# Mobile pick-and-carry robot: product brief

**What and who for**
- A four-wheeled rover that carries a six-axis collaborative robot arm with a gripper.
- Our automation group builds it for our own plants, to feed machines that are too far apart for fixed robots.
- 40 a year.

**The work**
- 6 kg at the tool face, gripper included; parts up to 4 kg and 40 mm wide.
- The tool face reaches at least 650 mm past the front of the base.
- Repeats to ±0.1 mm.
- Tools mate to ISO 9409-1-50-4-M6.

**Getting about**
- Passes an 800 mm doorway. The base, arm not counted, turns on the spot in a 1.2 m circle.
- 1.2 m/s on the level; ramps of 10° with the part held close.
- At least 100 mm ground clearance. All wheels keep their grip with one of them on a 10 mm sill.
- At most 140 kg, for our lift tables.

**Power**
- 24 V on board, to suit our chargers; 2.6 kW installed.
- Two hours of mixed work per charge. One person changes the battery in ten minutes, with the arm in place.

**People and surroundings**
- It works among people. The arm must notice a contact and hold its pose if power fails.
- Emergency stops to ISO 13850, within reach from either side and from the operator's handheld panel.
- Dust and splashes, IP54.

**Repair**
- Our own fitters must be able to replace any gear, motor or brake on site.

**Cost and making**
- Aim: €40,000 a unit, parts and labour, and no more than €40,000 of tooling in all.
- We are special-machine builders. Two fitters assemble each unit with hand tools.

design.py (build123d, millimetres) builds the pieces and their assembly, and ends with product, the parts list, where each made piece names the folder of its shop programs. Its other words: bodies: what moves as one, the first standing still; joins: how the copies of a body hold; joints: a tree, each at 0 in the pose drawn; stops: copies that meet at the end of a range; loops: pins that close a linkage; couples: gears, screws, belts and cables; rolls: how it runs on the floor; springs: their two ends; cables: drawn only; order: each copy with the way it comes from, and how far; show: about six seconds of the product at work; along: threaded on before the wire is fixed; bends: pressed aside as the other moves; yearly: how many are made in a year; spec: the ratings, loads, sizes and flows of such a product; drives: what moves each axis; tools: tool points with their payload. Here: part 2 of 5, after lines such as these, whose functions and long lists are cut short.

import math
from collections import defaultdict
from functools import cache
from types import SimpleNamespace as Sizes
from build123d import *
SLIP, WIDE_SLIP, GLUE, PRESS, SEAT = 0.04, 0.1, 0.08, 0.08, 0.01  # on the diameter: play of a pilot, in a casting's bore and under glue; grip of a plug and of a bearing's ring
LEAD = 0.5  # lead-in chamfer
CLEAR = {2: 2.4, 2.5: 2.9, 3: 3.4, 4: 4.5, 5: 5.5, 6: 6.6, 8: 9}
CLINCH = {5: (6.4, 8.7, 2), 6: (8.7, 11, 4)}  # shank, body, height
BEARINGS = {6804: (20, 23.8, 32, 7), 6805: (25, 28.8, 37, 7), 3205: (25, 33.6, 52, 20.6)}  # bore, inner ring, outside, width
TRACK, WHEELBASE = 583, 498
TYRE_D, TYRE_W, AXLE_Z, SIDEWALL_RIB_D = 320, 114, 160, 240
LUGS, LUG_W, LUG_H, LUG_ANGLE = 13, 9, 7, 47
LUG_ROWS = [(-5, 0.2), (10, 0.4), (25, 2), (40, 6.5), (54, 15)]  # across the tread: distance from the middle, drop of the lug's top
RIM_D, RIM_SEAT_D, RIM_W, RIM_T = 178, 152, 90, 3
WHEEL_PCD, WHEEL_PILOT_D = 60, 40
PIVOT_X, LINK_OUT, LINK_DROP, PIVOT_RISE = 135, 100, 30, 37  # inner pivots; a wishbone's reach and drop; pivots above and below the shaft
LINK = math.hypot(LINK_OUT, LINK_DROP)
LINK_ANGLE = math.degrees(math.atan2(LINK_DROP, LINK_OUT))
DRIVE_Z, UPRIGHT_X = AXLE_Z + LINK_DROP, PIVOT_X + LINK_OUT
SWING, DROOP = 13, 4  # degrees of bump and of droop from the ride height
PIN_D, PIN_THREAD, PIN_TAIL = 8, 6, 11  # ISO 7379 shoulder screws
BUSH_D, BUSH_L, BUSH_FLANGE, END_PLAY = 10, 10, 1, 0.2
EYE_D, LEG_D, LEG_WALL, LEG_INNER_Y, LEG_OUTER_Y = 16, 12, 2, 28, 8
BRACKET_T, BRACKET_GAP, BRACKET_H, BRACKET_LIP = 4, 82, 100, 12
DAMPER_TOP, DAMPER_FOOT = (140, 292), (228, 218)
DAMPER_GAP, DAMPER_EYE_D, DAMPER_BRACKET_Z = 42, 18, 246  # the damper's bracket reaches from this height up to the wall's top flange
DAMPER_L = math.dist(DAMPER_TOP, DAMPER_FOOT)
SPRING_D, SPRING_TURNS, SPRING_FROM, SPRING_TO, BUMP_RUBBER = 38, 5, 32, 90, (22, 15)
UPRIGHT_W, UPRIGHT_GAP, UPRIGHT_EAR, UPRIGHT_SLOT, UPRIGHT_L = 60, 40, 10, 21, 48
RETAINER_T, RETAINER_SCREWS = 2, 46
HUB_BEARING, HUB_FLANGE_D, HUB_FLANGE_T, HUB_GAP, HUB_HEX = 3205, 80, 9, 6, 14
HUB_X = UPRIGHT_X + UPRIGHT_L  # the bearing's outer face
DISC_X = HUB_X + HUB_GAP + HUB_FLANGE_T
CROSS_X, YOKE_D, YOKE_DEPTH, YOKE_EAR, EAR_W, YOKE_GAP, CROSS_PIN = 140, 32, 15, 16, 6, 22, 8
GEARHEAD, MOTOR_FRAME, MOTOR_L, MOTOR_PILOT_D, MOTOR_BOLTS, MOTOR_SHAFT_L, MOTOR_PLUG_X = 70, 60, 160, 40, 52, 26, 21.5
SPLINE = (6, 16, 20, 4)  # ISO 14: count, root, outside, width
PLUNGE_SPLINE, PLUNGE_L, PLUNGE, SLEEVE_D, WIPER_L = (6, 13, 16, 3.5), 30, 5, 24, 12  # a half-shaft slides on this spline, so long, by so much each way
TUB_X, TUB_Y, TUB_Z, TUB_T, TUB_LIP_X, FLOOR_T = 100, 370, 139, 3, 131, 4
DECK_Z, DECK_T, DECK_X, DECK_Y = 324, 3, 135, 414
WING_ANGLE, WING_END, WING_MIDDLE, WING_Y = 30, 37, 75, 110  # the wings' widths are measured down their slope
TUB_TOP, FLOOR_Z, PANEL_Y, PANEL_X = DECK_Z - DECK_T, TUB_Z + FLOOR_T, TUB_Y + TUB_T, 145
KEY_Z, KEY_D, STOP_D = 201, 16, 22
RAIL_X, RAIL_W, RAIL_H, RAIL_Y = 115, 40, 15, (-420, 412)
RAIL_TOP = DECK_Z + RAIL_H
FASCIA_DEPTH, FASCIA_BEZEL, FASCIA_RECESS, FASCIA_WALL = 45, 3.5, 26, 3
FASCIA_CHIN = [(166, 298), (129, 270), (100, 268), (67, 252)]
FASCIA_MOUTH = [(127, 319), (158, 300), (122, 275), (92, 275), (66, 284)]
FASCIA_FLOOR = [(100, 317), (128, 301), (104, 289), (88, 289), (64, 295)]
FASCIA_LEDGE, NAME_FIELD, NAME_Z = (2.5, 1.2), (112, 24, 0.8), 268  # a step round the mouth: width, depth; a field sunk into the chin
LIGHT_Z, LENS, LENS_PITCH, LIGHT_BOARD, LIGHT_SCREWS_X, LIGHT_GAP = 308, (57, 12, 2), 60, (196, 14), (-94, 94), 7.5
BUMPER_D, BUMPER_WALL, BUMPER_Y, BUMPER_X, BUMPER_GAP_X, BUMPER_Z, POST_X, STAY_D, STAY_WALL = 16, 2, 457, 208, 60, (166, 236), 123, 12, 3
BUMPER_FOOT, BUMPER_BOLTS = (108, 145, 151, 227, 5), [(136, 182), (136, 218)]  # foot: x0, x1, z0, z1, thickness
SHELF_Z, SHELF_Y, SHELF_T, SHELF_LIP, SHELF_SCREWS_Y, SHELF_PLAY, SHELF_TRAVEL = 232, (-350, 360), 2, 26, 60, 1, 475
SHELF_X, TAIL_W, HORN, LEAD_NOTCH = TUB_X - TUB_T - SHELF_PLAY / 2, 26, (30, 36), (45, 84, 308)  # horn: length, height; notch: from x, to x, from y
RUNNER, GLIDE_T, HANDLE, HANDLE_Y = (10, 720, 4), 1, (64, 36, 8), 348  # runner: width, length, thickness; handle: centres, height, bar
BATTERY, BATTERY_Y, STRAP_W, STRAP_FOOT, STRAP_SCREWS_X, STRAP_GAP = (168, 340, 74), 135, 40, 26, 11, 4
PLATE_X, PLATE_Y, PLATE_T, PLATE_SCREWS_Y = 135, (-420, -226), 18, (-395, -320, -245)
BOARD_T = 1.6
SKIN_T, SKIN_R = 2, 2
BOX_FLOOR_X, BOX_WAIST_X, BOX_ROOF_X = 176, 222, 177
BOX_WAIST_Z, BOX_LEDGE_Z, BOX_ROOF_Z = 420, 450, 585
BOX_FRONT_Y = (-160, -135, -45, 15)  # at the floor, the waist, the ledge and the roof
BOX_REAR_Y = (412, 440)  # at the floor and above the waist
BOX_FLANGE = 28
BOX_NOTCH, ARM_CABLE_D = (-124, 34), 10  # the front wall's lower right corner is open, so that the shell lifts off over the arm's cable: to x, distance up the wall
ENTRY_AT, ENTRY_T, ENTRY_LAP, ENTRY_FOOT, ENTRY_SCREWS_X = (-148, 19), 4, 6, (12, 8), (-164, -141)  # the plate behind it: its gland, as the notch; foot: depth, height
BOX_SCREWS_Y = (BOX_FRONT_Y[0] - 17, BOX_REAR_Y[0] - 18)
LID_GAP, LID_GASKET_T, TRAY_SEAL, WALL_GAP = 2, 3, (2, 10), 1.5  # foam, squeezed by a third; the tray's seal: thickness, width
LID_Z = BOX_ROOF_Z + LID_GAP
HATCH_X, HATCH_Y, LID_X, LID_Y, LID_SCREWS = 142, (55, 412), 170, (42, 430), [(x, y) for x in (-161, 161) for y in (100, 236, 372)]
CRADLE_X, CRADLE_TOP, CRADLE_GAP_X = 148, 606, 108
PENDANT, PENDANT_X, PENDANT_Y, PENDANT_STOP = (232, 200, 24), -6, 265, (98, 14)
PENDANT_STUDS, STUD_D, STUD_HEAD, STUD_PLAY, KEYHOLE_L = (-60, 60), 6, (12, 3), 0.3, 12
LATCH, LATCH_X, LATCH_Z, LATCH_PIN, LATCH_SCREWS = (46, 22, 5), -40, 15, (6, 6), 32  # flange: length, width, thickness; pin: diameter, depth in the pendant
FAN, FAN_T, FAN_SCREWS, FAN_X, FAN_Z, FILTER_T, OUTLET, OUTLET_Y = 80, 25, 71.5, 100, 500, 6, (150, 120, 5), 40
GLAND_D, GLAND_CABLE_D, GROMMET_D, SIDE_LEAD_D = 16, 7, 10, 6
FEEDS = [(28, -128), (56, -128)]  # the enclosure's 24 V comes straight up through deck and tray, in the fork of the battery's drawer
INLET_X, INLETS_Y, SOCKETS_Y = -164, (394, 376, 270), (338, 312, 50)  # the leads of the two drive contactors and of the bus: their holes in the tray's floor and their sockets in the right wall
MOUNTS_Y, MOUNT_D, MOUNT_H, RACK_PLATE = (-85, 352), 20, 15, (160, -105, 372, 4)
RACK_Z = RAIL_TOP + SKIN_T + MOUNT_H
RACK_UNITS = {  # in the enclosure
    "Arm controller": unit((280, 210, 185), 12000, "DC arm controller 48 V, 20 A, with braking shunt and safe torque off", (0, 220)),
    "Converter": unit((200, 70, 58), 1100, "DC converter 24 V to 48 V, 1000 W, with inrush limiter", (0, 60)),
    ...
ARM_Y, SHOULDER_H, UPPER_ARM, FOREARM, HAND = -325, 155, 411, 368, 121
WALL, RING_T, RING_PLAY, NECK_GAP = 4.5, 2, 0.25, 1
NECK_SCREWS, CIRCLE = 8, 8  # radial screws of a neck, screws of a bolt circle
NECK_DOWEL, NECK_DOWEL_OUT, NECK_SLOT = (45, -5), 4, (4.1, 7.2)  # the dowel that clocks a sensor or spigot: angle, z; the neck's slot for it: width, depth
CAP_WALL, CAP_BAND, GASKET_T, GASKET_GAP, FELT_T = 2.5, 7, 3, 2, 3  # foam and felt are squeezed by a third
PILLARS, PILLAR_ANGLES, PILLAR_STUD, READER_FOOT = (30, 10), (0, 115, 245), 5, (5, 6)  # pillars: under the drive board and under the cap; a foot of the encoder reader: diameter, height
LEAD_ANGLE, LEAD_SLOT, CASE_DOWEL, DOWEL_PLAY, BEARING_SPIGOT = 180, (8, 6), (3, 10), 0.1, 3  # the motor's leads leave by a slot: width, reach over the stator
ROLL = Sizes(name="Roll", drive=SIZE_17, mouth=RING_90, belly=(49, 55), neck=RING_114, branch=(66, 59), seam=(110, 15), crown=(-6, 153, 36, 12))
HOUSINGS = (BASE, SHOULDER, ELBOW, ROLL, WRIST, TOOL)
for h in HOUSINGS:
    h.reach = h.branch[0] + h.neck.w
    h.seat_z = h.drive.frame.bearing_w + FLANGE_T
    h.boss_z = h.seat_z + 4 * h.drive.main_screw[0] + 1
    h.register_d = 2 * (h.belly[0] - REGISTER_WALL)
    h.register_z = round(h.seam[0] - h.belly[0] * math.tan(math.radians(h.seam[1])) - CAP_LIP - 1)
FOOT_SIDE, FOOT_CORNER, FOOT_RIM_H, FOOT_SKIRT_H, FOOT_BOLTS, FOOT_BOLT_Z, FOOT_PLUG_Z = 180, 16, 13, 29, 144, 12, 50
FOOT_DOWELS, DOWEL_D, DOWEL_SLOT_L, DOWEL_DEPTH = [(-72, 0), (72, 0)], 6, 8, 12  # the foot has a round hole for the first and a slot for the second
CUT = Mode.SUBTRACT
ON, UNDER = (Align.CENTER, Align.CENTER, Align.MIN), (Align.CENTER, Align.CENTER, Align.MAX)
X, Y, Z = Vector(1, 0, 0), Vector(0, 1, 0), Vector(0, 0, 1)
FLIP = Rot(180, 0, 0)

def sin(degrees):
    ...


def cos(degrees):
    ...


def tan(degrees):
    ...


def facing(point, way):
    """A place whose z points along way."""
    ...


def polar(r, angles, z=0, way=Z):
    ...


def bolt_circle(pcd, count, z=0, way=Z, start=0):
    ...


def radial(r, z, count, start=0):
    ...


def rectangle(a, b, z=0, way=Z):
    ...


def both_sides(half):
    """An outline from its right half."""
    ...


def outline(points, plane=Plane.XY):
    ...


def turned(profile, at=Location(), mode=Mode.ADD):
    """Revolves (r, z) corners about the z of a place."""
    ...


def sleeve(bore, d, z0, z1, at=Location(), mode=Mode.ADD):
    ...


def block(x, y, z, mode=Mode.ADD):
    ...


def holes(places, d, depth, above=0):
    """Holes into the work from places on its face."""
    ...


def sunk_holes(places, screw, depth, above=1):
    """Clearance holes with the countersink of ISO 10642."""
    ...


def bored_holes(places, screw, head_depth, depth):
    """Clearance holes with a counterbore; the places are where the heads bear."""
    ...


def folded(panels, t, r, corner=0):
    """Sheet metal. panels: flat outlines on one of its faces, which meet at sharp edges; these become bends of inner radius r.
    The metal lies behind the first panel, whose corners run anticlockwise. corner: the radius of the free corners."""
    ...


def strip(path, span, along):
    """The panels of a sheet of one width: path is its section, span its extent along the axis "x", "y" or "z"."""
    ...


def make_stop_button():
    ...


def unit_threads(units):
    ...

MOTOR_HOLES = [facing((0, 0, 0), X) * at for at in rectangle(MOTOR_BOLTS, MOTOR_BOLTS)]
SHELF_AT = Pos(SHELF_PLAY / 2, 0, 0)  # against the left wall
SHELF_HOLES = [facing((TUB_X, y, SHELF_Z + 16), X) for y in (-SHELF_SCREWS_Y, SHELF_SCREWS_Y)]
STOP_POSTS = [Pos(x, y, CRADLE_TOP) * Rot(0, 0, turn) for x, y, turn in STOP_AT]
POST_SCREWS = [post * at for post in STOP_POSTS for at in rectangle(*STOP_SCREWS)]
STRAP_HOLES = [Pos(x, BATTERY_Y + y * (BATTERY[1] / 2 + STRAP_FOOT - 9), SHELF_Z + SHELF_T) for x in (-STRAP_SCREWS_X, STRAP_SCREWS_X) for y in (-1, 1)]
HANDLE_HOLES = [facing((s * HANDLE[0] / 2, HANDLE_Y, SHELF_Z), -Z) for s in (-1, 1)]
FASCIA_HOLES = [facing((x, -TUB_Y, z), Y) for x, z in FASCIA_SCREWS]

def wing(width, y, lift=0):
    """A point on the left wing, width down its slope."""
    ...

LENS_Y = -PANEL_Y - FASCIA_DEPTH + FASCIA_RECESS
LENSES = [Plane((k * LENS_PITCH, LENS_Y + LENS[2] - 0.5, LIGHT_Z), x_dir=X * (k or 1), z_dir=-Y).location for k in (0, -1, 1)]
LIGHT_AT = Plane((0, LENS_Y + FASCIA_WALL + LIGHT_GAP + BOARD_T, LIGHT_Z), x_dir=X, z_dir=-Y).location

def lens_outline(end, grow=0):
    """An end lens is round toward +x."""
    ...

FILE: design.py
@cache
def make_fascia():
    front, back = -PANEL_Y - FASCIA_DEPTH, -PANEL_Y
    at = lambda y, half: outline(both_sides(half), Plane.XZ.offset(-y))
    rim = lambda lift: [(DECK_X + lift * tan(WING_ANGLE / 2), DECK_Z + lift), wing(WING_END - 1, 0, lift)[::2], *FASCIA_CHIN]
    grown = lambda face: face.outer_wire().offset_2d(FASCIA_WALL, Kind.INTERSECTION)
    with BuildPart() as fascia:
        extrude(at(back, rim(-DECK_T - 0.3)), FASCIA_DEPTH, dir=-Y)
        extrude(at(front, rim(0)), FASCIA_BEZEL, dir=Y)
        room = Solid.extrude(Face(at(back, rim(-DECK_T - 0.3)).outer_wire().offset_2d(-FASCIA_WALL, Kind.INTERSECTION)), -Y * (FASCIA_DEPTH - FASCIA_WALL))
        add(room - Solid.make_loft([grown(at(front + 1, FASCIA_MOUTH)), grown(at(LENS_Y + FASCIA_WALL, FASCIA_FLOOR))], ruled=True), mode=CUT)
        for boss in FASCIA_HOLES:
            sleeve(0, 10, -FASCIA_DEPTH + FASCIA_WALL - 4 if boss.position.Z < LIGHT_Z - 20 else LENS_Y + TUB_Y + 1, -TUB_T, boss)
        for x in LIGHT_SCREWS_X:
            sleeve(0, 7, BOARD_T, BOARD_T + LIGHT_GAP + 1, LIGHT_AT * Pos(x, 0, 0))
        loft([at(front, FASCIA_MOUTH), at(LENS_Y, FASCIA_FLOOR)], ruled=True, mode=CUT)
        holes(FASCIA_HOLES, 3.3, 15)
        holes([LIGHT_AT * Pos(x, 0, BOARD_T) * FLIP for x in LIGHT_SCREWS_X], 2.2, LIGHT_GAP + 1.2)
        for k, lens in enumerate(LENSES):
            extrude(lens * lens_outline(k > 0, 0.2), LENS[2], dir=-Y, mode=CUT)
            extrude(lens * lens_outline(k > 0, -1.5), FASCIA_WALL, dir=Y, mode=CUT)
        extrude(Face(at(front, FASCIA_MOUTH).outer_wire().offset_2d(FASCIA_LEDGE[0], Kind.INTERSECTION)), FASCIA_LEDGE[1], dir=Y, mode=CUT)
        with BuildSketch(Plane.XZ.offset(-front)):
            with Locations((0, NAME_Z)):
                RectangleRounded(*NAME_FIELD[:2], 2)
        extrude(amount=-NAME_FIELD[2], mode=CUT)
    return fascia.part


@cache
def make_lens(end):
    with BuildPart() as lens:
        extrude(lens_outline(end), LENS[2])
    return lens.part


@cache
def make_light_board():
    with BuildPart() as board:
        Box(*LIGHT_BOARD, BOARD_T, align=ON)
        holes([Pos(x, 0, BOARD_T) for x in LIGHT_SCREWS_X], 3.2, BOARD_T)
    return board.part


@cache
def make_shelf():
    x, (front, rear), lip = SHELF_X, SHELF_Y, SHELF_Z + SHELF_LIP
    side = [(rear, SHELF_Z), (front, SHELF_Z), (front, SHELF_Z + HORN[1]), (front + HORN[0], SHELF_Z + HORN[1]), (front + HORN[0], lip), (rear, lip)]
    fork = BATTERY_Y - BATTERY[1] / 2 - STRAP_FOOT - 6
    with BuildPart() as shelf:
        folded([both_sides([(x, rear, SHELF_Z), (x, front, SHELF_Z)]), *[[(s * x, y, z) for y, z in side] for s in (-1, 1)]], SHELF_T, SHELF_T, corner=1)
        with BuildSketch(Plane.XY.offset(SHELF_Z)):
            with Locations((0, front)):
                RectangleRounded(2 * (x - TAIL_W), 2 * (fork - front), 20)
            with Locations((sum(LEAD_NOTCH[:2]) / 2, rear)):
                RectangleRounded(LEAD_NOTCH[1] - LEAD_NOTCH[0], 2 * (rear - LEAD_NOTCH[2]), 6)
        extrude(amount=SHELF_T, mode=CUT)
        holes([SHELF_AT.inverse() * at for at in SHELF_HOLES], CLINCH[5][0], TUB_T + SHELF_T)
        holes(STRAP_HOLES, CLINCH[5][0], SHELF_T)
        holes(HANDLE_HOLES, CLEAR[4], SHELF_T)
    return shelf.part


HANDLE_THREADS = [facing((s * HANDLE[0] / 2, 0, 0), -Z) for s in (-1, 1)]


@cache
def make_handle():
    centres, high, d = HANDLE
    with BuildPart() as handle:
        with BuildLine(Plane.XZ):
            FilletPolyline(*both_sides([(centres / 2, 0), (centres / 2, high - d / 2)]), radius=10)
        with BuildSketch():
            with Locations((centres / 2, 0)):
                Circle(d / 2)
        sweep()
        holes(HANDLE_THREADS, 4, 10)
    return handle.part


@cache
def make_strap():
    y, low, top = BATTERY[1] / 2 + SHELF_T + 0.5, SHELF_Z + 2 * SHELF_T, SHELF_Z + 2 * SHELF_T + BATTERY[2] + STRAP_GAP
    section = [(BATTERY_Y + along, z) for along, z in both_sides([(BATTERY[1] / 2 + STRAP_FOOT, low), (y, low), (y, top)])]
    with BuildPart() as strap:
        folded(strip(section, (-STRAP_W / 2, STRAP_W / 2), "x"), SHELF_T, SHELF_T, corner=3)
        holes([Pos(0, 0, SHELF_T) * at for at in STRAP_HOLES], CLEAR[5], SHELF_T)
    return strap.part


@cache
def make_battery():
    with BuildPart() as battery:
        Box(*BATTERY, align=ON)
        fillet(battery.edges().filter_by(Axis.Z), 8)
        chamfer(battery.faces().sort_by(Axis.Z)[-1].edges(), 3)
        block((52, 76), (BATTERY[1] / 2, BATTERY[1] / 2 + 20), (30, 62))  # plug
    return battery.part


@cache
def make_foam_pad(size):
    with BuildPart() as pad:
        Box(*size, align=ON)
    return pad.part


FOOT_HOLES, FOOT_PINS = rectangle(FOOT_BOLTS, FOOT_BOLTS), [Pos(x, y, 0) for x, y in FOOT_DOWELS]
PLATE_HOLES = [Pos(x, y - ARM_Y, -7) for x in (-RAIL_X, RAIL_X) for y in PLATE_SCREWS_Y]


@cache
def make_adapter_plate():
    """Its origin is on J1, in the mounting face."""
    with BuildPart() as plate:
        with BuildSketch():
            with Locations((0, sum(PLATE_Y) / 2 - ARM_Y)):
                RectangleRounded(2 * PLATE_X, PLATE_Y[1] - PLATE_Y[0], 4)
        extrude(amount=-PLATE_T)
        chamfer(plate.faces().sort_by(Axis.Z)[-1].edges(), 2)
        bored_holes(PLATE_HOLES, 6, 7, PLATE_T)
        holes(FOOT_HOLES, 8, PLATE_T)
        holes(FOOT_PINS, DOWEL_D, PLATE_T)
    return plate.part


# ---------------------------------------------------------------- bumpers: steel tube, notched and TIG welded
def tube(d, wall, length, notches=(), slant=0):
    """A tube along x from 0. notches: x of the tubes, EYE_D across, that it is fitted to; they lie along z, leaning by slant."""
    with BuildPart() as piece:
        sleeve(d - 2 * wall, d, 0, length, facing((0, 0, 0), X))
        for x in notches:
            sleeve(0, EYE_D, -2 * d, 2 * d, Pos(x, 0, 0) * Rot(0, slant, 0), CUT)
    return piece.part


NOTCH, LEG_NOTCH = 6.2, 7  # a notched end stops this far short of the other tube's axis
POST_L, STAY_L = BUMPER_Z[1] - BUMPER_Z[0], BUMPER_Y - PANEL_Y - BUMPER_FOOT[4]


@cache
def make_lower_bar():
    return tube(BUMPER_D, BUMPER_WALL, 2 * BUMPER_X)


@cache
def make_upper_bar():
    return tube(BUMPER_D, BUMPER_WALL, BUMPER_X - BUMPER_GAP_X)


@cache
def make_bumper_post():
    return tube(BUMPER_D - 1, BUMPER_WALL, POST_L - 2 * NOTCH, (-NOTCH, POST_L - NOTCH))


@cache
def make_bumper_stay():
    return tube(STAY_D, STAY_WALL, STAY_L - NOTCH, (STAY_L,))


@cache
def make_bumper_foot():
    x0, x1, z0, z1, t = BUMPER_FOOT
    with BuildPart() as foot:
        with BuildSketch():
            with Locations(((x0 + x1) / 2, (z0 + z1) / 2)):
                RectangleRounded(x1 - x0, z1 - z0, 5)
            with Locations(*BUMPER_BOLTS):
                Circle(CLEAR[6] / 2, mode=CUT)
            with Locations((POST_X, BUMPER_Z[0])):
                Circle(3, mode=CUT)  # vents the stay
        extrude(amount=t / 2, both=True)
    return foot.part


@cache
def make_tube_plug():
    with BuildPart() as plug:
        r = (BUMPER_D + PRESS) / 2 - BUMPER_WALL
        turned([(0, -8), (r, -8, LEAD), (r, 0), (BUMPER_D / 2, 0), (BUMPER_D / 2, 2, 1), (0, 2)])
    return plug.part


# ================================================================ suspension and wheel drive
def fork(gap, high, reach, pins):
    """A channel welded by its web to the tub's side. The shoulder of each pin bears in both legs."""
    y = gap / 2 + BRACKET_T
    with BuildPart() as channel:
        folded(strip([(reach + BRACKET_LIP, y), (0, y), (0, -y), (reach + BRACKET_LIP, -y)], (-high / 2, high / 2), "z"), BRACKET_T, BRACKET_T, corner=8)
        holes([facing((reach, -y, z), -Y) for z in pins], PIN_D, 2 * y)
    return channel.part


@cache
def make_pivot_bracket():
    with BuildPart() as bracket:
        add(fork(BRACKET_GAP, BRACKET_H, PIVOT_X - TUB_X, (-PIVOT_RISE, PIVOT_RISE)))
        holes([facing((BRACKET_T, 0, 0), X)], MOTOR_PILOT_D + 0.4, BRACKET_T)
        holes([Pos(BRACKET_T, 0, 0) * at for at in MOTOR_HOLES], CLEAR[6], BRACKET_T)
    return bracket.part


@cache
def make_damper_bracket():
    """Its web is welded to the wall and its legs to the wall's top flange, at whose root the damper points."""
    y, reach, low, top = DAMPER_GAP / 2 + BRACKET_T, DAMPER_TOP[0] - TUB_X, DAMPER_BRACKET_Z - DAMPER_TOP[1], TUB_TOP - TUB_T - DAMPER_TOP[1]
    leg = [(0, top), (0, low), (4 * BRACKET_T, low), (reach + BRACKET_LIP, -8), (reach + BRACKET_LIP, 8), (TUB_LIP_X - TUB_X + 3, top)]
    with BuildPart() as bracket:
        folded([*strip([(0, y), (0, -y)], (low, top - 2 * TUB_T), "z"), *[[(x, s * y, z) for x, z in leg] for s in (-1, 1)]], BRACKET_T, BRACKET_T, corner=5)
        holes([facing((reach, -y, 0), -Y)], PIN_D, 2 * y)
    return bracket.part


def eye_length(gap):
    return gap - 2 * (BUSH_FLANGE + END_PLAY)


def eye_profile(gap):
    z = eye_length(gap) / 2
    return [(BUSH_D / 2, -z, 0.3), (EYE_D / 2, -z), (EYE_D / 2, z), (BUSH_D / 2, z, 0.3)]


@cache
def make_eye(gap):
    """The pivot tube of a wishbone, for a fork of that gap."""
    with BuildPart() as eye:
        turned(eye_profile(gap))
    return eye.part


LEG_L = math.hypot(LINK, LEG_INNER_Y - LEG_OUTER_Y)
LEG_SLANT = math.degrees(math.atan2(LEG_INNER_Y - LEG_OUTER_Y, LINK))


@cache
def make_wishbone_leg():
    return tube(LEG_D, LEG_WALL, LEG_L - 2 * LEG_NOTCH, (-LEG_NOTCH, LEG_L - LEG_NOTCH), -LEG_SLANT)


@cache
def make_bush():
    with BuildPart() as bush:
        turned([(PIN_D / 2 + 0.02, -BUSH_L), (BUSH_D / 2 + 0.02, -BUSH_L, 0.3), (BUSH_D / 2 + 0.02, 0), (7.5, 0), (7.5, BUSH_FLANGE), (PIN_D / 2 + 0.02, BUSH_FLANGE)])
    return bush.part


UPRIGHT_PINS = [(0, -PIVOT_RISE), (0, PIVOT_RISE), (DAMPER_FOOT[0] - UPRIGHT_X, DAMPER_FOOT[1] - AXLE_Z)]
RETAINER_HOLES = [facing((UPRIGHT_L, 0, 0), X) * at for at in rectangle(RETAINER_SCREWS, RETAINER_SCREWS)]


@cache
def make_upright():
    """Its origin is on the axle, between the wishbones' pivots."""
    _, _, bearing_d, bearing_w = BEARINGS[HUB_BEARING]
    half, (top_x, top_z), e = UPRIGHT_W / 2, UPRIGHT_PINS[2], UPRIGHT_EAR
    with BuildPart() as upright:
        with BuildSketch(Plane.XZ) as side:
            Polygon((-e, -PIVOT_RISE - e), (e - 3, -PIVOT_RISE - e), (UPRIGHT_SLOT + 3, -half), (UPRIGHT_L, -half), (UPRIGHT_L, half), (UPRIGHT_SLOT + 3, half),
                    (top_x + e - 3, top_z + e), (top_x - e, top_z + e), (top_x - e, top_z - e), (-e, PIVOT_RISE), align=None)
            fillet([v for v in side.vertices() if v.X < UPRIGHT_L], 9)
        extrude(amount=half, both=True)
        block((-2 * e, UPRIGHT_SLOT), (-UPRIGHT_GAP / 2, UPRIGHT_GAP / 2), (-2 * half, 3 * half), CUT)
        seat = bearing_d / 2 - SEAT
        turned([(0, 1), (seat + LEAD + 1, 1), (seat, -LEAD), (seat, -bearing_w), (bearing_d / 2 - 3.5, -bearing_w), (bearing_d / 2 - 3.5, UPRIGHT_SLOT - UPRIGHT_L), (0, UPRIGHT_SLOT - UPRIGHT_L)], facing((UPRIGHT_L, 0, 0), X), CUT)
        holes([facing((x, -half, z), -Y) for x, z in UPRIGHT_PINS], PIN_D, UPRIGHT_W)
        holes(RETAINER_HOLES, 4, 12)
    return upright.part


@cache
def make_retainer():
    with BuildPart() as retainer:
        with BuildSketch():
            RectangleRounded(UPRIGHT_W, UPRIGHT_W, 6)
            Circle(BEARINGS[HUB_BEARING][2] / 2 - 3.5, mode=CUT)
        extrude(amount=RETAINER_T)
        holes(rectangle(RETAINER_SCREWS, RETAINER_SCREWS, RETAINER_T), CLEAR[4], RETAINER_T)
    return retainer.part


WHEEL_HOLES = bolt_circle(WHEEL_PCD, 4, start=45)


def hub_profile():
    """z = 0 is the face that the wheel bears on."""
    bore, inner, _, width = BEARINGS[HUB_BEARING]
    shoulder, r, hole = -HUB_FLANGE_T - HUB_GAP, (bore + SEAT) / 2, HUB_HEX / 2 - 0.1
    return [(hole, shoulder - width + 0.5, 1.5), (r, shoulder - width + 0.5, LEAD), (r, shoulder), (inner / 2 - 1, shoulder), (inner / 2 - 1, -HUB_FLANGE_T), (HUB_FLANGE_D / 2, -HUB_FLANGE_T, LEAD),
            (HUB_FLANGE_D / 2, 0, LEAD), (WHEEL_PILOT_D / 2 - 0.05, 0), (WHEEL_PILOT_D / 2 - 0.05, RIM_T + 1, LEAD), (hole, RIM_T + 1)]


@cache
def make_hub():
    with BuildPart() as hub:
        turned(hub_profile())
        with BuildSketch():
            RegularPolygon(HUB_HEX / 2, 6, major_radius=False)
        extrude(amount=2 * UPRIGHT_L, both=True, mode=CUT)
        holes(WHEEL_HOLES, 8, HUB_FLANGE_T)
    return hub.part


RIM_DISC_Z = DISC_X - TRACK / 2


@cache
def make_rim():
    half, seat, well = RIM_W / 2, RIM_SEAT_D / 2, RIM_SEAT_D / 2 - 9
    outer = [(RIM_D / 2, half + 5), (RIM_D / 2 - 4, half), (seat, half), (seat, half - 16), (well, half - 24)]
    inner = [(RIM_D / 2 - 2, half + 7), (RIM_D / 2 - 5, half + RIM_T), (seat - RIM_T, half + RIM_T, 2), (seat - RIM_T, half - 15), (well - RIM_T, half - 23)]
    other = lambda points: [(p[0], -p[1], *p[2:]) for p in reversed(points)]
    with BuildPart() as rim:
        turned([*outer, *other(outer), *reversed(other(inner)), *reversed(inner)])
        turned([(WHEEL_PILOT_D / 2, RIM_DISC_Z), (44, RIM_DISC_Z), (well - 1, RIM_DISC_Z + 8), (well - 1, RIM_DISC_Z + 8 + RIM_T), (44, RIM_DISC_Z + RIM_T), (WHEEL_PILOT_D / 2, RIM_DISC_Z + RIM_T)])
        holes([Pos(0, 0, RIM_DISC_Z + RIM_T) * at for at in WHEEL_HOLES], CLEAR[8], RIM_T)
        turned([(0, -2), (5, -2), (5, 6), (3.5, 10), (3.5, 17), (4.5, 17), (4.5, 25), (0, 25)], facing((0, -well - 1.5, half - 19), (0, 0.8, 0.6)))  # valve
    return rim.part


def tyre_section(wall):
    """The carcass, or with wall the air in it."""
    crown, half, bead, seat = TYRE_D / 2 - LUG_H - wall, TYRE_W / 2 - wall, RIM_W / 2 - 1.5 * wall, RIM_SEAT_D / 2 - bool(wall)
    side = [(crown - 3, 0.5 * half), (crown - 11, 0.84 * half), (crown - 30, half), (RIM_D / 2 + 14, half - 2), (RIM_D / 2 + 2, bead + 6)]
    points = [*[(r, -z) for r, z in reversed(side)], (crown, 0), *side]
    with BuildSketch(Plane.XZ) as section:
        with BuildLine():
            Spline(*points)
            Polyline(points[-1], (RIM_D / 2 - 3, bead), (seat, bead), (seat, -bead), (RIM_D / 2 - 3, -bead), points[0])
        make_face()
    return section.sketch


@cache
def make_tyre():
    """Its chevrons point anticlockwise about z."""
    sections = []
    for z, drop in LUG_ROWS:
        top, half = TYRE_D / 2 - drop, LUG_W / 2 / cos(LUG_ANGLE)
        across = outline([(top - 20, -half - 4), (top, -half), (top, half), (top - 20, half + 4)], Plane.XY.offset(z))
        sections.append(across.outer_wire().rotate(Axis.Z, -math.degrees(z * tan(LUG_ANGLE) / (TYRE_D / 2))))
    lug = Solid.make_loft(sections)
    twin = lug.mirror(Plane.XY).rotate(Axis.Z, 180 / LUGS)
    with BuildPart() as tyre:
        revolve(tyre_section(0), Axis.Z)
        with Locations(*[(0, 0, s * (TYRE_W / 2 - 1)) for s in (-1, 1)]):
            Torus(SIDEWALL_RIB_D / 2, 2.5)
        add([one.rotate(Axis.Z, 360 * k / LUGS) for k in range(LUGS) for one in (lug, twin)], clean=False)
        revolve(tyre_section(6), Axis.Z, mode=CUT, clean=False)
    return tyre.part


def damper_travel(angle):
    """How much longer the damper is with the wishbones lowered by this angle."""
    x = DAMPER_FOOT[0] - LINK_OUT + LINK * cos(LINK_ANGLE + angle)
    z = DAMPER_FOOT[1] + LINK_DROP - LINK * sin(LINK_ANGLE + angle)
    return math.dist(DAMPER_TOP, (x, z)) - DAMPER_L


STROKE_IN, STROKE_OUT, PISTON_Z = damper_travel(-SWING), damper_travel(DROOP), 55


def damper_eye(gap, z):
    across = facing((0, 0, z), Y)
    sleeve(0, DAMPER_EYE_D, -8, 8, across)
    sleeve(0, 13, END_PLAY - gap / 2, gap / 2 - END_PLAY, across)
    sleeve(0, PIN_D + SLIP, -gap, gap, across, CUT)


@cache
def make_damper_body():
    """z runs from its upper eye toward the lower one."""
    end, top = PISTON_Z + 13, PISTON_Z + STROKE_OUT + 4
    with BuildPart() as body:
        turned([(0, 6), (6, 6), (6, 12), (12, 14), (12, SPRING_FROM - 10), (17, SPRING_FROM - 10), (17, SPRING_FROM - 6), (12, SPRING_FROM - 6), (12, SPRING_FROM - 5), (SPRING_D / 2, SPRING_FROM - 5, 1),
                (SPRING_D / 2, SPRING_FROM), (12, SPRING_FROM), (12, end, 1), (4.05, end), (4.05, top), (9, top), (9, PISTON_Z + STROKE_IN - 4), (0, PISTON_Z + STROKE_IN - 4)])
        damper_eye(DAMPER_GAP, 0)
    return body.part


@cache
def make_damper_rod():
    with BuildPart() as rod:
        turned([(0, PISTON_Z - 4), (8.95, PISTON_Z - 4), (8.95, PISTON_Z + 4), (4, PISTON_Z + 4), (4, SPRING_TO), (SPRING_D / 2 - 1, SPRING_TO), (SPRING_D / 2 - 1, SPRING_TO + 2), (6, SPRING_TO + 6), (6, DAMPER_L - 6), (0, DAMPER_L - 6)])
        damper_eye(UPRIGHT_GAP, DAMPER_L)
    return rod.part


@cache
def make_bump_rubber():
    d, length = BUMP_RUBBER
    with BuildPart() as rubber:
        turned([(4, SPRING_TO - length), (d / 2 - 3, SPRING_TO - length), (d / 2, SPRING_TO - length / 2), (d / 2, SPRING_TO), (4, SPRING_TO)])
    return rubber.part


@cache
def make_damper_spring(wire):
    length = SPRING_TO - SPRING_FROM
    with BuildPart() as spring:
        with BuildLine() as path:
            Helix((length - 2) / SPRING_TURNS, length - 2, (SPRING_D - wire) / 2, (0, 0, SPRING_FROM + 1))
        with BuildSketch(Plane(path.line @ 0, z_dir=path.line % 0)):
            Circle(wire / 2)
        sweep(is_frenet=True)
        sleeve(0, 2 * SPRING_D, SPRING_FROM, SPRING_TO, mode=Mode.INTERSECT)  # ground ends
    return spring.part


def yoke(at):
    """A fork that opens toward -z, round a cross at the place's origin; its ears lie along x."""
    with BuildSketch(Plane.YZ) as ear:
        Circle(YOKE_EAR / 2)
        Rectangle(YOKE_EAR, YOKE_DEPTH, align=(Align.CENTER, Align.MIN))
        Circle(CROSS_PIN / 2 + 0.03, mode=CUT)
    add([at * Solid.extrude(Pos(s * YOKE_GAP / 2, 0, 0) * ear.sketch.face(), X * s * EAR_W) for s in (-1, 1)])
    sleeve(0, YOKE_D + 6, YOKE_DEPTH, YOKE_DEPTH + 5, at)


def spline_section(play, spline=SPLINE):
    """A straight-sided spline."""
    count, root, outside, width = spline
    with BuildSketch() as section:
        with PolarLocations(0, count // 2, angular_range=180):
            Rectangle(2 * outside, width - play)
        Circle((outside - play) / 2, mode=Mode.INTERSECT)
        Circle((root - play) / 2)
    return section.sketch


INNER_YOKE_L = CROSS_X - TUB_X - BRACKET_T - 1
SET_SCREW_AT = facing((-YOKE_D / 2, 0, INNER_YOKE_L - 7), -X)
STUB_Z = DISC_X + RIM_T + 1 - CROSS_X - LINK_OUT  # the hub's outer end


@cache
def make_inner_yoke():
    with BuildPart() as piece:
        yoke(Location())
        sleeve(0, YOKE_D, YOKE_DEPTH, INNER_YOKE_L)
        extrude(Pos(0, 0, INNER_YOKE_L) * spline_section(0), TUB_T + BRACKET_T + 1 - MOTOR_SHAFT_L, dir=Z, mode=CUT)
        holes([SET_SCREW_AT], 5, 7, above=1)
    return piece.part


@cache
def make_outer_yoke():
    with BuildPart() as piece:
        yoke(Location())
        sleeve(0, YOKE_D, YOKE_DEPTH, HUB_X - BEARINGS[HUB_BEARING][3] - CROSS_X - LINK_OUT)  # bears on the inner ring
        with BuildSketch(Plane.XY.offset(YOKE_DEPTH)):
            RegularPolygon((HUB_HEX - SLIP) / 2, 6, major_radius=False)
        extrude(amount=STUB_Z - YOKE_DEPTH - 2)
        turned([(6, STUB_Z - 2), (HUB_HEX, STUB_Z - 2), (HUB_HEX, STUB_Z - 10)], mode=CUT)  # lead-in
        turned([(0, YOKE_DEPTH), (6, YOKE_DEPTH), (6, STUB_Z + 19, 1), (0, STUB_Z + 19)])
    return piece.part


@cache
def make_cross():
    with BuildPart() as cross:
        Box(11, 11, 10)
        for way in (X, Y):
            sleeve(0, CROSS_PIN, -YOKE_GAP / 2 - EAR_W, YOKE_GAP / 2 + EAR_W, facing((0, 0, 0), way))
            sleeve(0, CROSS_PIN + 1.5, 0.1 - YOKE_GAP / 2, YOKE_GAP / 2 - 0.1, facing((0, 0, 0), way))
    return cross.part


SLEEVE_Z = YOKE_DEPTH + 5  # the floor of a half-shaft's splined bore

@cache
def make_half_shaft():
    """The inner half: a splined sleeve, whose mouth wipes the slider and keeps the grease in."""
    end = SLEEVE_Z + PLUNGE_L + WIPER_L
    with BuildPart() as shaft:
        yoke(Location())
        turned([(0, YOKE_DEPTH), (SLEEVE_D / 2, YOKE_DEPTH), (SLEEVE_D / 2, end, 1), (0, end)])
        extrude(Pos(0, 0, SLEEVE_Z) * spline_section(0, PLUNGE_SPLINE), PLUNGE_L, dir=Z, mode=CUT)
        sleeve(0, PLUNGE_SPLINE[2], end - WIPER_L, end, mode=CUT)
    return shaft.part


@cache
def make_half_shaft_slider():
    r, neck = (PLUNGE_SPLINE[2] - WIDE_SLIP) / 2, SLEEVE_Z + PLUNGE + PLUNGE_L
    with BuildPart() as slider:
        extrude(Pos(0, 0, SLEEVE_Z + PLUNGE) * spline_section(WIDE_SLIP, PLUNGE_SPLINE), PLUNGE_L, dir=Z)
        turned([(0, neck), (r, neck), (r, LINK - 28), (SLEEVE_D / 2, LINK - 24), (SLEEVE_D / 2, LINK - YOKE_DEPTH), (0, LINK - YOKE_DEPTH)])
        yoke(Pos(0, 0, LINK) * FLIP)
    return slider.part


@cache
def make_gearmotor():
    """A servo motor with its brake, along y, on a right-angle gearhead; x = 0 is its flange."""
    g, m = GEARHEAD / 2, MOTOR_FRAME / 2
    with BuildPart() as motor:
        block((-GEARHEAD, 0), (-g, g), (-g, g))
        block((-g - m, m - g), (g, g + MOTOR_L), (-m, m))
        chamfer([e for e in motor.edges().filter_by(Axis.Y) if e.center().Y > g], 6)
        block((MOTOR_PLUG_X - 5.5 - TUB_X + TUB_T, -g - m), (MOTOR_L, MOTOR_L + 24), (-12, 12))  # plug
        sleeve(0, MOTOR_PILOT_D, 0, TUB_T + BRACKET_T - 1, facing((0, 0, 0), X))
        sleeve(0, SPLINE[2] + 5.1, -30, 10, facing((0, 0, 0), X), CUT)
        holes(MOTOR_HOLES, 6, 14)
    return motor.part


@cache
def make_gearmotor_shaft():
    shoulder = TUB_T + BRACKET_T + 1
    with BuildPart() as shaft:
        extrude(spline_section(SLIP), MOTOR_SHAFT_L - 0.5)
        turned([(0, 0), (SPLINE[2] / 2 + 1, 0), (SPLINE[2] / 2 + 1, MOTOR_SHAFT_L - 0.5, 2), (0, MOTOR_SHAFT_L - 0.5)], mode=Mode.INTERSECT)  # lead-in
        sleeve(0, SPLINE[2] + 5, -29.9, shoulder)
    return shaft.part


@cache
def make_grommet(d, t, cable_d):
    """For a hole d in a wall t, which lies under z = 0. It grips its cable."""
    with BuildPart() as grommet:
        turned([(0, -t - 2), (d / 2 + 0.5, -t - 2), (d / 2 + 1, -t), ((d + PRESS) / 2, -t), ((d + PRESS) / 2, 0), (d / 2 + 2, 0), (d / 2 + 2, 2), (0, 2)])
        holes([Location()], cable_d, t + 2, above=2)
    return grommet.part


# ================================================================ enclosure
BOX_SILL_Z = RAIL_TOP + SKIN_T
BOX_HOLES = [Pos(x, y, BOX_SILL_Z + SKIN_T) for y in BOX_SCREWS_Y for x in (-RAIL_X, RAIL_X)]
MOUNT_HOLES = [Pos(x, y, BOX_SILL_Z) for y in MOUNTS_Y for x in (-RAIL_X, RAIL_X)]
LID_HOLES = [Pos(x, y, BOX_ROOF_Z) for x, y in LID_SCREWS]
FANS = [Plane((x, BOX_REAR_Y[1] - SKIN_T, FAN_Z), x_dir=X, z_dir=-Y).location for x in (-FAN_X, FAN_X)]
FAN_HOLES = rectangle(FAN_SCREWS, FAN_SCREWS, 0, -Z)
INLETS, TRAY_GLANDS = [Pos(INLET_X, y, BOX_SILL_Z) for y in INLETS_Y], [Pos(x, y, BOX_SILL_Z) for x, y in FEEDS]
PENDANT_INLET, AERIAL_AT = Pos(100, 392, LID_Z + SKIN_T), facing((0, BOX_REAR_Y[1], 550), Y)
STOP_INLETS = [Pos(0, 0, LID_Z + SKIN_T - CRADLE_TOP) * at for at in STOP_POSTS]  # in the lid, under the stop posts
PENDANT_AT = Pos(PENDANT_X, PENDANT_Y, CRADLE_TOP)
FRONT_SLOPE = Plane((0, BOX_FRONT_Y[0], BOX_SILL_Z + SKIN_T), x_dir=X, z_dir=(0, BOX_SILL_Z + SKIN_T - BOX_WAIST_Z, BOX_FRONT_Y[1] - BOX_FRONT_Y[0]))
ENTRY_FACE = FRONT_SLOPE.offset(-SKIN_T - 0.3)
ENTRY_GLAND = ENTRY_FACE.location * Pos(*ENTRY_AT, 0)
ENTRY_SCREWS = [facing((x, BOX_FRONT_Y[0] - 4, RAIL_TOP), -Z) for x in ENTRY_SCREWS_X]
LATCH_AT = PENDANT_AT * Pos(LATCH_X, (PENDANT[1] + LATCH[1]) / 2 + 1, 0)
LATCH_HOLES = [Pos(s * LATCH_SCREWS / 2, 0, 0) for s in (-1, 1)]


def box_x(z):
    """Half the enclosure's width at a height."""
    x, at = (BOX_FLOOR_X, RAIL_TOP) if z < BOX_WAIST_Z else (BOX_ROOF_X, BOX_ROOF_Z)
    return BOX_WAIST_X + (x - BOX_WAIST_X) * (z - BOX_WAIST_Z) / (at - BOX_WAIST_Z)


def end_wall(path, foot_y):
    """The panels of an end wall through (y, z) from the floor up, fitted inside tray and hood, and its foot."""
    edge = []
    for y, z in path:
        lean = abs(box_x(z + 1) - box_x(z - 1)) / 2 if z != BOX_WAIST_Z else 0.45
        edge.append((box_x(z) - SKIN_T * math.hypot(1, lean) - (WALL_GAP if z <= BOX_WAIST_Z else 0.5), y, z))
    x, y, z = edge[0]
    return [both_sides([a, b]) for a, b in zip(edge, edge[1:])] + [both_sides([(x - 8, foot_y, z), (x - 8, y, z)])]


@cache
def make_tray():
    z, x, (y0, y1), (y2, y3) = BOX_WAIST_Z, BOX_WAIST_X, BOX_FRONT_Y[:2], BOX_REAR_Y
    sides = [[(s * BOX_FLOOR_X, y0, RAIL_TOP), (s * x, y1, z), (s * x, y3, z), (s * BOX_FLOOR_X, y2, RAIL_TOP)] for s in (-1, 1)]
    with BuildPart() as tray:
        folded([both_sides([(BOX_FLOOR_X, y2, RAIL_TOP), (BOX_FLOOR_X, y0 - BOX_FLANGE, RAIL_TOP)]), *sides], SKIN_T, SKIN_R)
        holes(BOX_HOLES + MOUNT_HOLES, CLEAR[6], 2 * SKIN_T)
        holes(TRAY_GLANDS, GLAND_D, SKIN_T)
        holes(INLETS, GROMMET_D, SKIN_T)
        holes(ENTRY_SCREWS, CLEAR[3], SKIN_T)
        with BuildSketch(Plane.XY.offset(RAIL_TOP)):  # the air that the fans blow in leaves here, through a filter mat
            with Locations((0, OUTLET_Y)), GridLocations(0, 12, 1, 9):
                SlotOverall(OUTLET[0] - 20, 7)
        extrude(amount=SKIN_T, mode=CUT)
    return tray.part


TRAY_SIDE = Vector(BOX_WAIST_X - BOX_FLOOR_X, 0, BOX_WAIST_Z - RAIL_TOP)  # up the left side
SEAL_PLACES = [Plane((s * BOX_FLOOR_X, 0, RAIL_TOP), x_dir=Y, z_dir=Y.cross(Vector(s * TRAY_SIDE.X, 0, TRAY_SIDE.Z))).location * Pos(0, 0, -s * (SKIN_T + TRAY_SEAL[0] / 2)) for s in (-1, 1)]


@cache
def make_tray_seal():
    """It lines a side of the tray where the edges of the hood and of both end walls come down"""
    (t, w), top = TRAY_SEAL, TRAY_SIDE.length
    front, rear = (lambda v, y=y: y[0] + (y[1] - y[0]) * v / top for y in (BOX_FRONT_Y, BOX_REAR_Y))
    with BuildPart() as seal:
        with BuildSketch():
            Polygon((front(6), 6), (front(6) + w, 6), (front(top - w) + w, top - w), (rear(top - w) - w, top - w), (rear(6) - w, 6), (rear(6), 6), (rear(top), top + 1), (front(top), top + 1), align=None)
        extrude(amount=t / 2, both=True)
    return seal.part


@cache
def make_hood():
    (_, y1, y2, y3), rear, low = BOX_FRONT_Y, BOX_REAR_Y[1], BOX_WAIST_Z + 1.7
    sides = [[(s * box_x(z), y, z) for y, z in ((y3, BOX_ROOF_Z), (y2, BOX_LEDGE_Z), (y1, low + 1), (y1, low), (rear, low), (rear, BOX_ROOF_Z))] for s in (-1, 1)]
    with BuildPart() as hood:
        folded([both_sides([(BOX_ROOF_X, y3, BOX_ROOF_Z), (BOX_ROOF_X, rear, BOX_ROOF_Z)]), *sides], SKIN_T, SKIN_R)
        with BuildSketch(Plane.XY.offset(BOX_ROOF_Z)):
            with Locations((0, sum(HATCH_Y) / 2)):
                RectangleRounded(2 * HATCH_X, HATCH_Y[1] - HATCH_Y[0], 10)
        extrude(amount=-SKIN_T, mode=CUT)
        holes(LID_HOLES, CLINCH[5][0], SKIN_T)
    return hood.part


@cache
def make_front_wall():
    heights = (BOX_SILL_Z + SKIN_T, BOX_WAIST_Z, BOX_LEDGE_Z, BOX_ROOF_Z - SKIN_T)
    path = list(zip(BOX_FRONT_Y, heights))
    with BuildPart() as wall:
        folded(end_wall(path, BOX_FRONT_Y[0] - BOX_FLANGE), SKIN_T, SKIN_R)
        with BuildSketch(FRONT_SLOPE.offset(2 * BOX_FLANGE)):
            with Locations(BOX_NOTCH):
                RectangleRounded(BOX_WAIST_X, 2 * BOX_NOTCH[1], 2, align=(Align.MAX, Align.MAX))
        extrude(amount=-2 * BOX_FLANGE - 2 * SKIN_T, mode=CUT)
        holes(BOX_HOLES[:2], CLEAR[6], SKIN_T)
    return wall.part


@cache
def make_cable_entry():
    """It stays on the tray with the arm's cable, and closes the front wall's notch from behind."""
    edge = lambda v: SKIN_T + WALL_GAP + 0.3 - box_x(ENTRY_FACE.from_local_coords((0, v)).Z)
    inner, top, front = BOX_NOTCH[0] + ENTRY_LAP, BOX_NOTCH[1] + ENTRY_LAP, BOX_FRONT_Y[0] - ENTRY_FOOT[0]
    with BuildPart() as entry:
        with BuildSketch(ENTRY_FACE):
            Polygon((edge(-5), -5), (inner, -5), (inner, top), (edge(top), top), align=None)
        extrude(amount=-ENTRY_T)
        block((ENTRY_SCREWS_X[0] - 6, BOX_NOTCH[0] - 1), (front, BOX_FRONT_Y[0] + 5), (BOX_SILL_Z, BOX_SILL_Z + ENTRY_FOOT[1]))
        split(bisect_by=Plane.XY.offset(BOX_SILL_Z))
        holes([ENTRY_GLAND], GLAND_D, ENTRY_T)
        holes(ENTRY_SCREWS, 2.2, SKIN_T + ENTRY_FOOT[1])
    return entry.part


@cache
def make_rear_wall():
    path = [(BOX_REAR_Y[0], BOX_SILL_Z), (BOX_REAR_Y[1], BOX_WAIST_Z), (BOX_REAR_Y[1], BOX_ROOF_Z - SKIN_T)]
    with BuildPart() as wall:
        folded([panel[::-1] for panel in end_wall(path, BOX_REAR_Y[0] - BOX_FLANGE)], SKIN_T, SKIN_R)
        with BuildSketch(*[Plane(at) for at in FANS]):
            for k in range(-4, 5):
                with Locations((0, 8 * k)):
                    SlotOverall(2 * round(math.sqrt(38 ** 2 - (8 * k) ** 2)), 5)
        extrude(amount=-SKIN_T, mode=CUT)
        holes([fan * at * Pos(0, 0, SKIN_T) for fan in FANS for at in FAN_HOLES], CLEAR[4], SKIN_T)
        block((-BOX_WAIST_X, INLET_X + GROMMET_D), (0, INLETS_Y[0] + GROMMET_D), (BOX_SILL_Z, BOX_SILL_Z + SKIN_T), CUT)  # the foot clears the grommets
        holes([AERIAL_AT], 12, SKIN_T)
        holes(BOX_HOLES[2:], CLEAR[6], SKIN_T)
    return wall.part


@cache
def make_lid():
    with BuildPart() as lid:
        with BuildSketch(Plane.XY.offset(LID_Z)):
            with Locations((0, sum(LID_Y) / 2)):
                RectangleRounded(2 * LID_X, LID_Y[1] - LID_Y[0], 4)
        extrude(amount=SKIN_T)
        holes([Pos(0, 0, LID_GAP + SKIN_T) * at for at in LID_HOLES], CLEAR[5], SKIN_T)
        holes([PENDANT_INLET], GLAND_D, SKIN_T)
        holes(STOP_INLETS, GROMMET_D, SKIN_T)
    return lid.part


@cache
def make_lid_gasket():
    with BuildPart() as gasket:
        with BuildSketch(Plane.XY.offset(LID_Z)):
            for x, (y0, y1), corner, mode in ((LID_X, LID_Y, 4, Mode.ADD), (HATCH_X, HATCH_Y, 10, CUT)):
                with Locations((0, (y0 + y1) / 2)):
                    RectangleRounded(2 * x, y1 - y0, corner, mode=mode)
            with Locations(*LID_SCREWS):
                Circle(3.5, mode=CUT)
        extrude(amount=-LID_GASKET_T)
    return gasket.part


@cache
def make_cradle():
    low, (y0, y1) = LID_Z + 2 * SKIN_T, (LID_Y[0] + 4, LID_Y[1])
    legs = [panel for s in (-1, 1) for panel in strip([(s * CRADLE_X, CRADLE_TOP), (s * CRADLE_X, low), (s * LID_X, low)], (y0 + 4, y1), "y")]
    tabs = [[(s * x, y0, z) for x, z in ((CRADLE_GAP_X, CRADLE_TOP), (CRADLE_X - 5, CRADLE_TOP), (CRADLE_X - 5, low - 1), (CRADLE_GAP_X, low - 1))] for s in (-1, 1)]
    with BuildPart() as cradle:
        folded([both_sides([(CRADLE_X, y0, CRADLE_TOP), (CRADLE_X, y1, CRADLE_TOP)]), *legs, *tabs], SKIN_T, SKIN_R, corner=2)
        holes([Pos(0, 0, LID_GAP + 2 * SKIN_T) * at for at in LID_HOLES], CLEAR[5], SKIN_T)
        holes([PENDANT_INLET], 25, 0, above=CRADLE_TOP - LID_Z)
        holes([LATCH_AT * at for at in LATCH_HOLES] + POST_SCREWS, CLINCH[5][0], SKIN_T)
        holes(STOP_POSTS, GROMMET_D, SKIN_T)
        with BuildSketch(Plane(PENDANT_AT)):
            for x in PENDANT_STUDS:
                with Locations((x - KEYHOLE_L, 0)):
                    Circle(STUD_HEAD[0] / 2 + 0.5)
                with Locations((x - KEYHOLE_L / 2, 0)):
                    SlotCenterToCenter(KEYHOLE_L, STUD_D + STUD_PLAY)
        extrude(amount=-SKIN_T, mode=CUT)
    return cradle.part


@cache
def make_pendant():
    length, width, high = PENDANT
    with BuildPart() as pendant:
        with BuildSketch() as back:
            RectangleRounded(length - 50, width - 40, 20)
        with BuildSketch(Plane.XY.offset(10)) as rim:
            RectangleRounded(length, width, 25)
        loft(ruled=True)
        extrude(rim.sketch, high - 12)
        fillet(pendant.faces().sort_by(Axis.Z)[-1].edges(), 3)
        holes([Pos(*PENDANT_STOP, high - 2)], STOP_D, 10)
        holes([facing((LATCH_X, width / 2, LATCH_Z), Y)], LATCH_PIN[0] + STUD_PLAY, LATCH_PIN[1] + 1)
        neck, (head, head_t) = -SKIN_T - STUD_PLAY, STUD_HEAD
        for x in PENDANT_STUDS:
            turned([(0, neck - head_t), (head / 2, neck - head_t, 1), (head / 2, neck, LEAD), (STUD_D / 2, neck), (STUD_D / 2, 0), (0, 0)], Pos(x, 0, 0))
    return pendant.part


@cache
def make_latch(part):
    """An indexing plunger on a flange. Its spring pushes the pin toward -y; the knob pulls it back."""
    (length, width, t), (d, depth), axis = LATCH, LATCH_PIN, facing((0, 0, LATCH_Z), Y)
    with BuildPart() as latch:
        if part == "body":
            with BuildSketch():
                RectangleRounded(length, width, 4)
            extrude(amount=t)
            Box(14, width, LATCH_Z, align=ON)
            sleeve(0, 14, -width / 2, width / 2, axis)
            sleeve(0, d + SLIP, -width, width, axis, CUT)
            holes([Pos(0, 0, t) * at for at in LATCH_HOLES], CLEAR[5], t)
        else:
            tip, knob = -width / 2 - 1 - depth, width / 2
            turned([(0, tip), (d / 2, tip, 1), (d / 2, knob), (5, knob), (5, knob + 10), (8, knob + 13), (8, knob + 18, 1), (0, knob + 18)], axis)
    return latch.part


@cache
def make_pendant_screen():
    with BuildPart() as screen:
        with BuildSketch():
            with Locations((-18, 0)):
                RectangleRounded(PENDANT[0] - 50, PENDANT[1] - 14, 18)
        extrude(amount=2)
    return screen.part


@cache
def make_pendant_stop():
    with BuildPart() as button:
        add(make_stop_button())
        split(bisect_by=Plane.XY.offset(-10))
    return button.part


@cache
def make_fan():
    with BuildPart() as fan:
        with BuildSketch():
            RectangleRounded(FAN, FAN, 4)
            Circle(FAN / 2 - 2, mode=CUT)
        extrude(amount=FAN_T)
        Cylinder(16, FAN_T - 3, align=ON)
        with PolarLocations(0, 2):
            Box(FAN - 2, 4, 2, align=ON)
        Box(4, FAN - 2, 2, align=ON)
        with Locations((0, 0, FAN_T / 2)), PolarLocations(25, 7):
            Box(22, 19, 1.2, rotation=(40, 0, 0))
        holes(FAN_HOLES, 4.3, FAN_T)
    return fan.part


@cache
def make_fan_filter():
    with BuildPart() as cover:
        with BuildSketch():
            RectangleRounded(FAN + 4, FAN + 4, 5)
        extrude(amount=-FILTER_T)
        with Locations(*[(0, 8 * k, -FILTER_T / 2) for k in range(-3, 4)]):
            Box(FAN - 8, 4.2, 3 * FILTER_T, rotation=(-45, 0, 0), mode=CUT)
        holes([at * Pos(0, 0, FILTER_T) for at in FAN_HOLES], CLEAR[4], FILTER_T)
    return cover.part


@cache
def make_rubber_mount():
    with BuildPart() as mount:
        turned([(0, -10), (3, -10), (3, 0), (MOUNT_D / 2, 0), (MOUNT_D / 2, MOUNT_H), (3, MOUNT_H), (3, MOUNT_H - 8), (0, MOUNT_H - 8)])
    return mount.part


@cache
def make_equipment_plate():
    x, y0, y1, t = RACK_PLATE
    with BuildPart() as plate:
        with BuildSketch(Plane.XY.offset(RACK_Z)):
            with Locations((0, (y0 + y1) / 2)):
                RectangleRounded(2 * x, y1 - y0, 8)
        extrude(amount=t)
        holes([Pos(0, 0, MOUNT_H + t) * at for at in MOUNT_HOLES], CLEAR[6], t)
        holes(unit_threads(RACK_UNITS), 4, t)
    return plate.part


# ================================================================ arm: castings and covers
# In the frame of a joint, z = 0 is the housing's mouth and +z runs into it; the ring, the next neck and the torque sensor lie under z = 0.
def neck_screws(c, d):
    return radial(d / 2, c.screw_z, NECK_SCREWS, 180 / NECK_SCREWS)


def neck_heads(c):
    return neck_screws(c, c.neck_d - 1)


def ring_screws(c):
    return radial(c.d / 2 - 0.1, c.screw_z, 2)


def neck_dowel(c, out=0):
    """On the outside of a sensor or spigot, and so far out of it."""
    return radial(c.bore / 2 + out, NECK_DOWEL[1], 1, NECK_DOWEL[0])[0]


def machine_neck(c, at):
    """Turns the end of a casting into a neck: outside for the ring, a bore with a shoulder, and the radial holes."""
    r = c.bore / 2
    turned([(0, -c.w), (r, -c.w), (r, -NECK_GAP - LEAD), (r + LEAD, -NECK_GAP), (c.neck_d / 2, -NECK_GAP), (c.neck_d / 2, -c.w), (c.d / 2 + 1, -c.w), (c.d / 2 + 1, 3), (0, 3)], at, CUT)
    drill_neck(c, at)


def drill_neck(c, at):
    wall = (c.d - c.bore) / 2 + 1
    sunk_holes([at * p for p in neck_heads(c)], c.screw, wall)
    holes([at * p for p in ring_screws(c)], 2, wall)
    with Locations(at * Rot(0, 0, NECK_DOWEL[0]) * Pos(c.neck_d / 2 - wall / 2, 0, 0)):
        Box(wall + 4, *NECK_SLOT, align=UNDER, mode=CUT)


def spigot_profile(c, bore):
    r = (c.bore - WIDE_SLIP) / 2
    return [(bore / 2, -c.w), (r, -c.w, LEAD), (r, 0), (bore / 2, 0)]


def neck_place(h):
    """The frame of what is coupled to a housing's branch."""
    return Plane((h.reach, 0, h.branch[1]), x_dir=Y, z_dir=X).location


def seam_plane(h, lift=0):
    z, slant = h.seam
    return Plane((0, 0, z + lift), x_dir=(cos(slant), 0, sin(slant)), z_dir=(-sin(slant), 0, cos(slant)))


def barrel_radius(h, z):
    r, at = h.belly
    return r - (r - h.mouth.d / 2) * max(0, 1 - z / at) ** 2


def branch_blend(h):
    """The branch, flowing from its round shoulder into the barrel along a rounded square."""
    (x0, z0), r = h.branch, h.neck.d / 2
    rows = [[] for _ in range(7)]
    for angle in range(0, 360, 10):
        s, c = sin(angle), cos(angle)
        wide, long = 0.965 * barrel_radius(h, z0), min(r + 7, z0 - 0.7) if c < 0 else r + 4
        foot = ((s / wide) ** 4 + (c / long) ** 4) ** -0.25
        x1 = math.sqrt((barrel_radius(h, z0 + foot * c) - 0.35) ** 2 - (foot * s) ** 2)
        knee = min(max(x1 + (foot - r) * foot * s * s / x1, x1 + 0.3 * (x0 - x1)), x0 - 0.25 * (x0 - x1))
        for k, row in enumerate(rows):
            t = k / (len(rows) - 1)
            x, out = (1 - t) ** 2 * x0 + 2 * t * (1 - t) * knee + t * t * x1, r + (foot - r) * t * t
            row.append((x, out * s, z0 + out * c))
    rows.append([(-5, 0.5 * r * sin(a), z0 + 0.5 * r * cos(a)) for a in range(0, 360, 10)])
    rings = [Wire([Edge.make_spline(row, periodic=True, parameters=list(range(len(row) + 1)))]) for row in rows]
    return Solid(Shell([Face(rings[0]), *Shell.make_loft(rings[:-1]).faces(), *Shell.make_loft(rings[-2:], ruled=True).faces(), Face(rings[-1])])).fix()


@cache
def housing_body(name):
    """The outside of a housing, before it is cut off at the seam."""
    h = next(h for h in HOUSINGS if h.name == name)
    (r, belly), mouth, top = h.belly, h.mouth.d / 2, h.seam[0] + 35
    with BuildPart() as body:
        with BuildSketch(Plane.XZ):
            with BuildLine():
                Bezier((mouth, 0), (r, belly / 2), (r, belly))
                Polyline((r, belly), (r, top), (0, top), (0, 0), (mouth, 0))
            make_face()
        revolve(axis=Axis.Z)
        add(branch_blend(h))
    return body.part


def housing_room(h, past=0):
    """What the core leaves: the barrel's room behind a boss for the drive, and the passage through the branch."""
    d, r, c = h.drive, h.belly[0] - WALL, h.neck
    wide, narrow = min(c.d / 2 - WALL - 0.5, r - 1.5), c.bore / 2 - 5
    with BuildPart() as room:
        turned([(0, -h.reach), (wide, -h.reach), (wide, -c.w - 14), (min(wide, narrow), -c.w - 4), (min(wide, narrow), past), (0, past)], neck_place(h))
        sleeve(0, h.mouth.d - 3, -1, h.boss_z, mode=CUT)
        turned([(0, -past), (d.bearing[1] / 2 - 2, -past), (d.bearing[1] / 2 - 2, h.seat_z - 2), (d.case_d / 2 - 1.5, h.seat_z - 2), (d.case_d / 2 - 1.5, h.boss_z), (barrel_radius(h, h.boss_z) - WALL - 3, h.boss_z),
                (barrel_radius(h, h.boss_z + 4) - WALL, h.boss_z + 4), (r, max(h.belly[1], h.boss_z + 12)), (r, h.seam[0] + 25 + past), (0, h.seam[0] + 25 + past)])
    return room.part


def main_screws(d, z, way=-Z):
    return bolt_circle(d.main_pcd, CIRCLE, z, way, 180 / CIRCLE)


def case_dowel(d, z, way=-Z):
    """It clocks the output bearing, the gear case and the housing."""
    return polar(d.main_pcd / 2, [0], z, way)


def zero_mark(h):
    """A dimple that stands opposite a screw of the ring when the joint is at zero"""
    return radial(barrel_radius(h, 5), 5, 1, 180 if h is ROLL else 270)


def make_housing(h):
    d, seat = h.drive, h.drive.bearing[1] / 2
    with BuildPart() as housing:
        add(housing_body(h.name))
        sleeve(0, h.neck.d - 1, -h.neck.w, 0, neck_place(h))
        split(bisect_by=seam_plane(h), keep=Keep.BOTTOM)
        add(housing_room(h, 1), mode=CUT)
        turned([(0, -1), (seat + LEAD + 1, -1), (seat, LEAD), (seat, h.seat_z), (d.case_d / 2 + 0.25, h.seat_z), (d.case_d / 2 + 0.25, h.boss_z + 0.5), (0, h.boss_z + 0.5)], mode=CUT)
        holes(main_screws(d, h.seat_z), d.main_screw[0], 3.4 * d.main_screw[0])
        holes(case_dowel(d, h.seat_z), CASE_DOWEL[0] + DOWEL_PLAY, 4)
        sleeve(0, h.register_d, h.register_z, h.seam[0] + 25, mode=CUT)
        holes(zero_mark(h), 2, 1, above=1)
        machine_neck(h.neck, neck_place(h))
    return housing.part


def cap_shape(h, wall):
    """The cap's outside, or with wall its room: from the seam's ellipse to a smaller, slanted flat."""
    (x, z, crown, slant), r = h.crown, h.belly[0] - 0.6
    sections = []
    for t, swell in ((0, 0), (0.5, 0.1 * (r - crown) + 0.8), (1, 0)):
        lean, radius = h.seam[1] + (slant - h.seam[1]) * t, r + (crown - r) * t + swell - wall
        plane = Plane((x * t, 0, (1 - t) * (h.seam[0] + CAP_BAND - 2) + t * (z - wall)), x_dir=(cos(lean), 0, sin(lean)), z_dir=(-sin(lean), 0, cos(lean)))
        sections.append(Wire([Edge.make_ellipse(radius / cos(lean), radius, plane)]))
    shape = Solid.make_loft(sections)
    return shape.fillet(7 - wall, shape.faces().filter_by(GeomType.PLANE).sort_by(Axis.Z)[-1].edges())


def seam_ring(h, bore, d, low, high):
    with BuildPart() as ring:
        sleeve(bore, d, h.seam[0] - 40, h.seam[0] + 40)
        split(bisect_by=seam_plane(h, low), keep=Keep.TOP)
        split(bisect_by=seam_plane(h, high), keep=Keep.BOTTOM)
    return ring.part


def cap_screws(h):
    return polar(h.drive.frame.pillar_r, PILLAR_ANGLES, h.drive.frame.cap_z + 3)
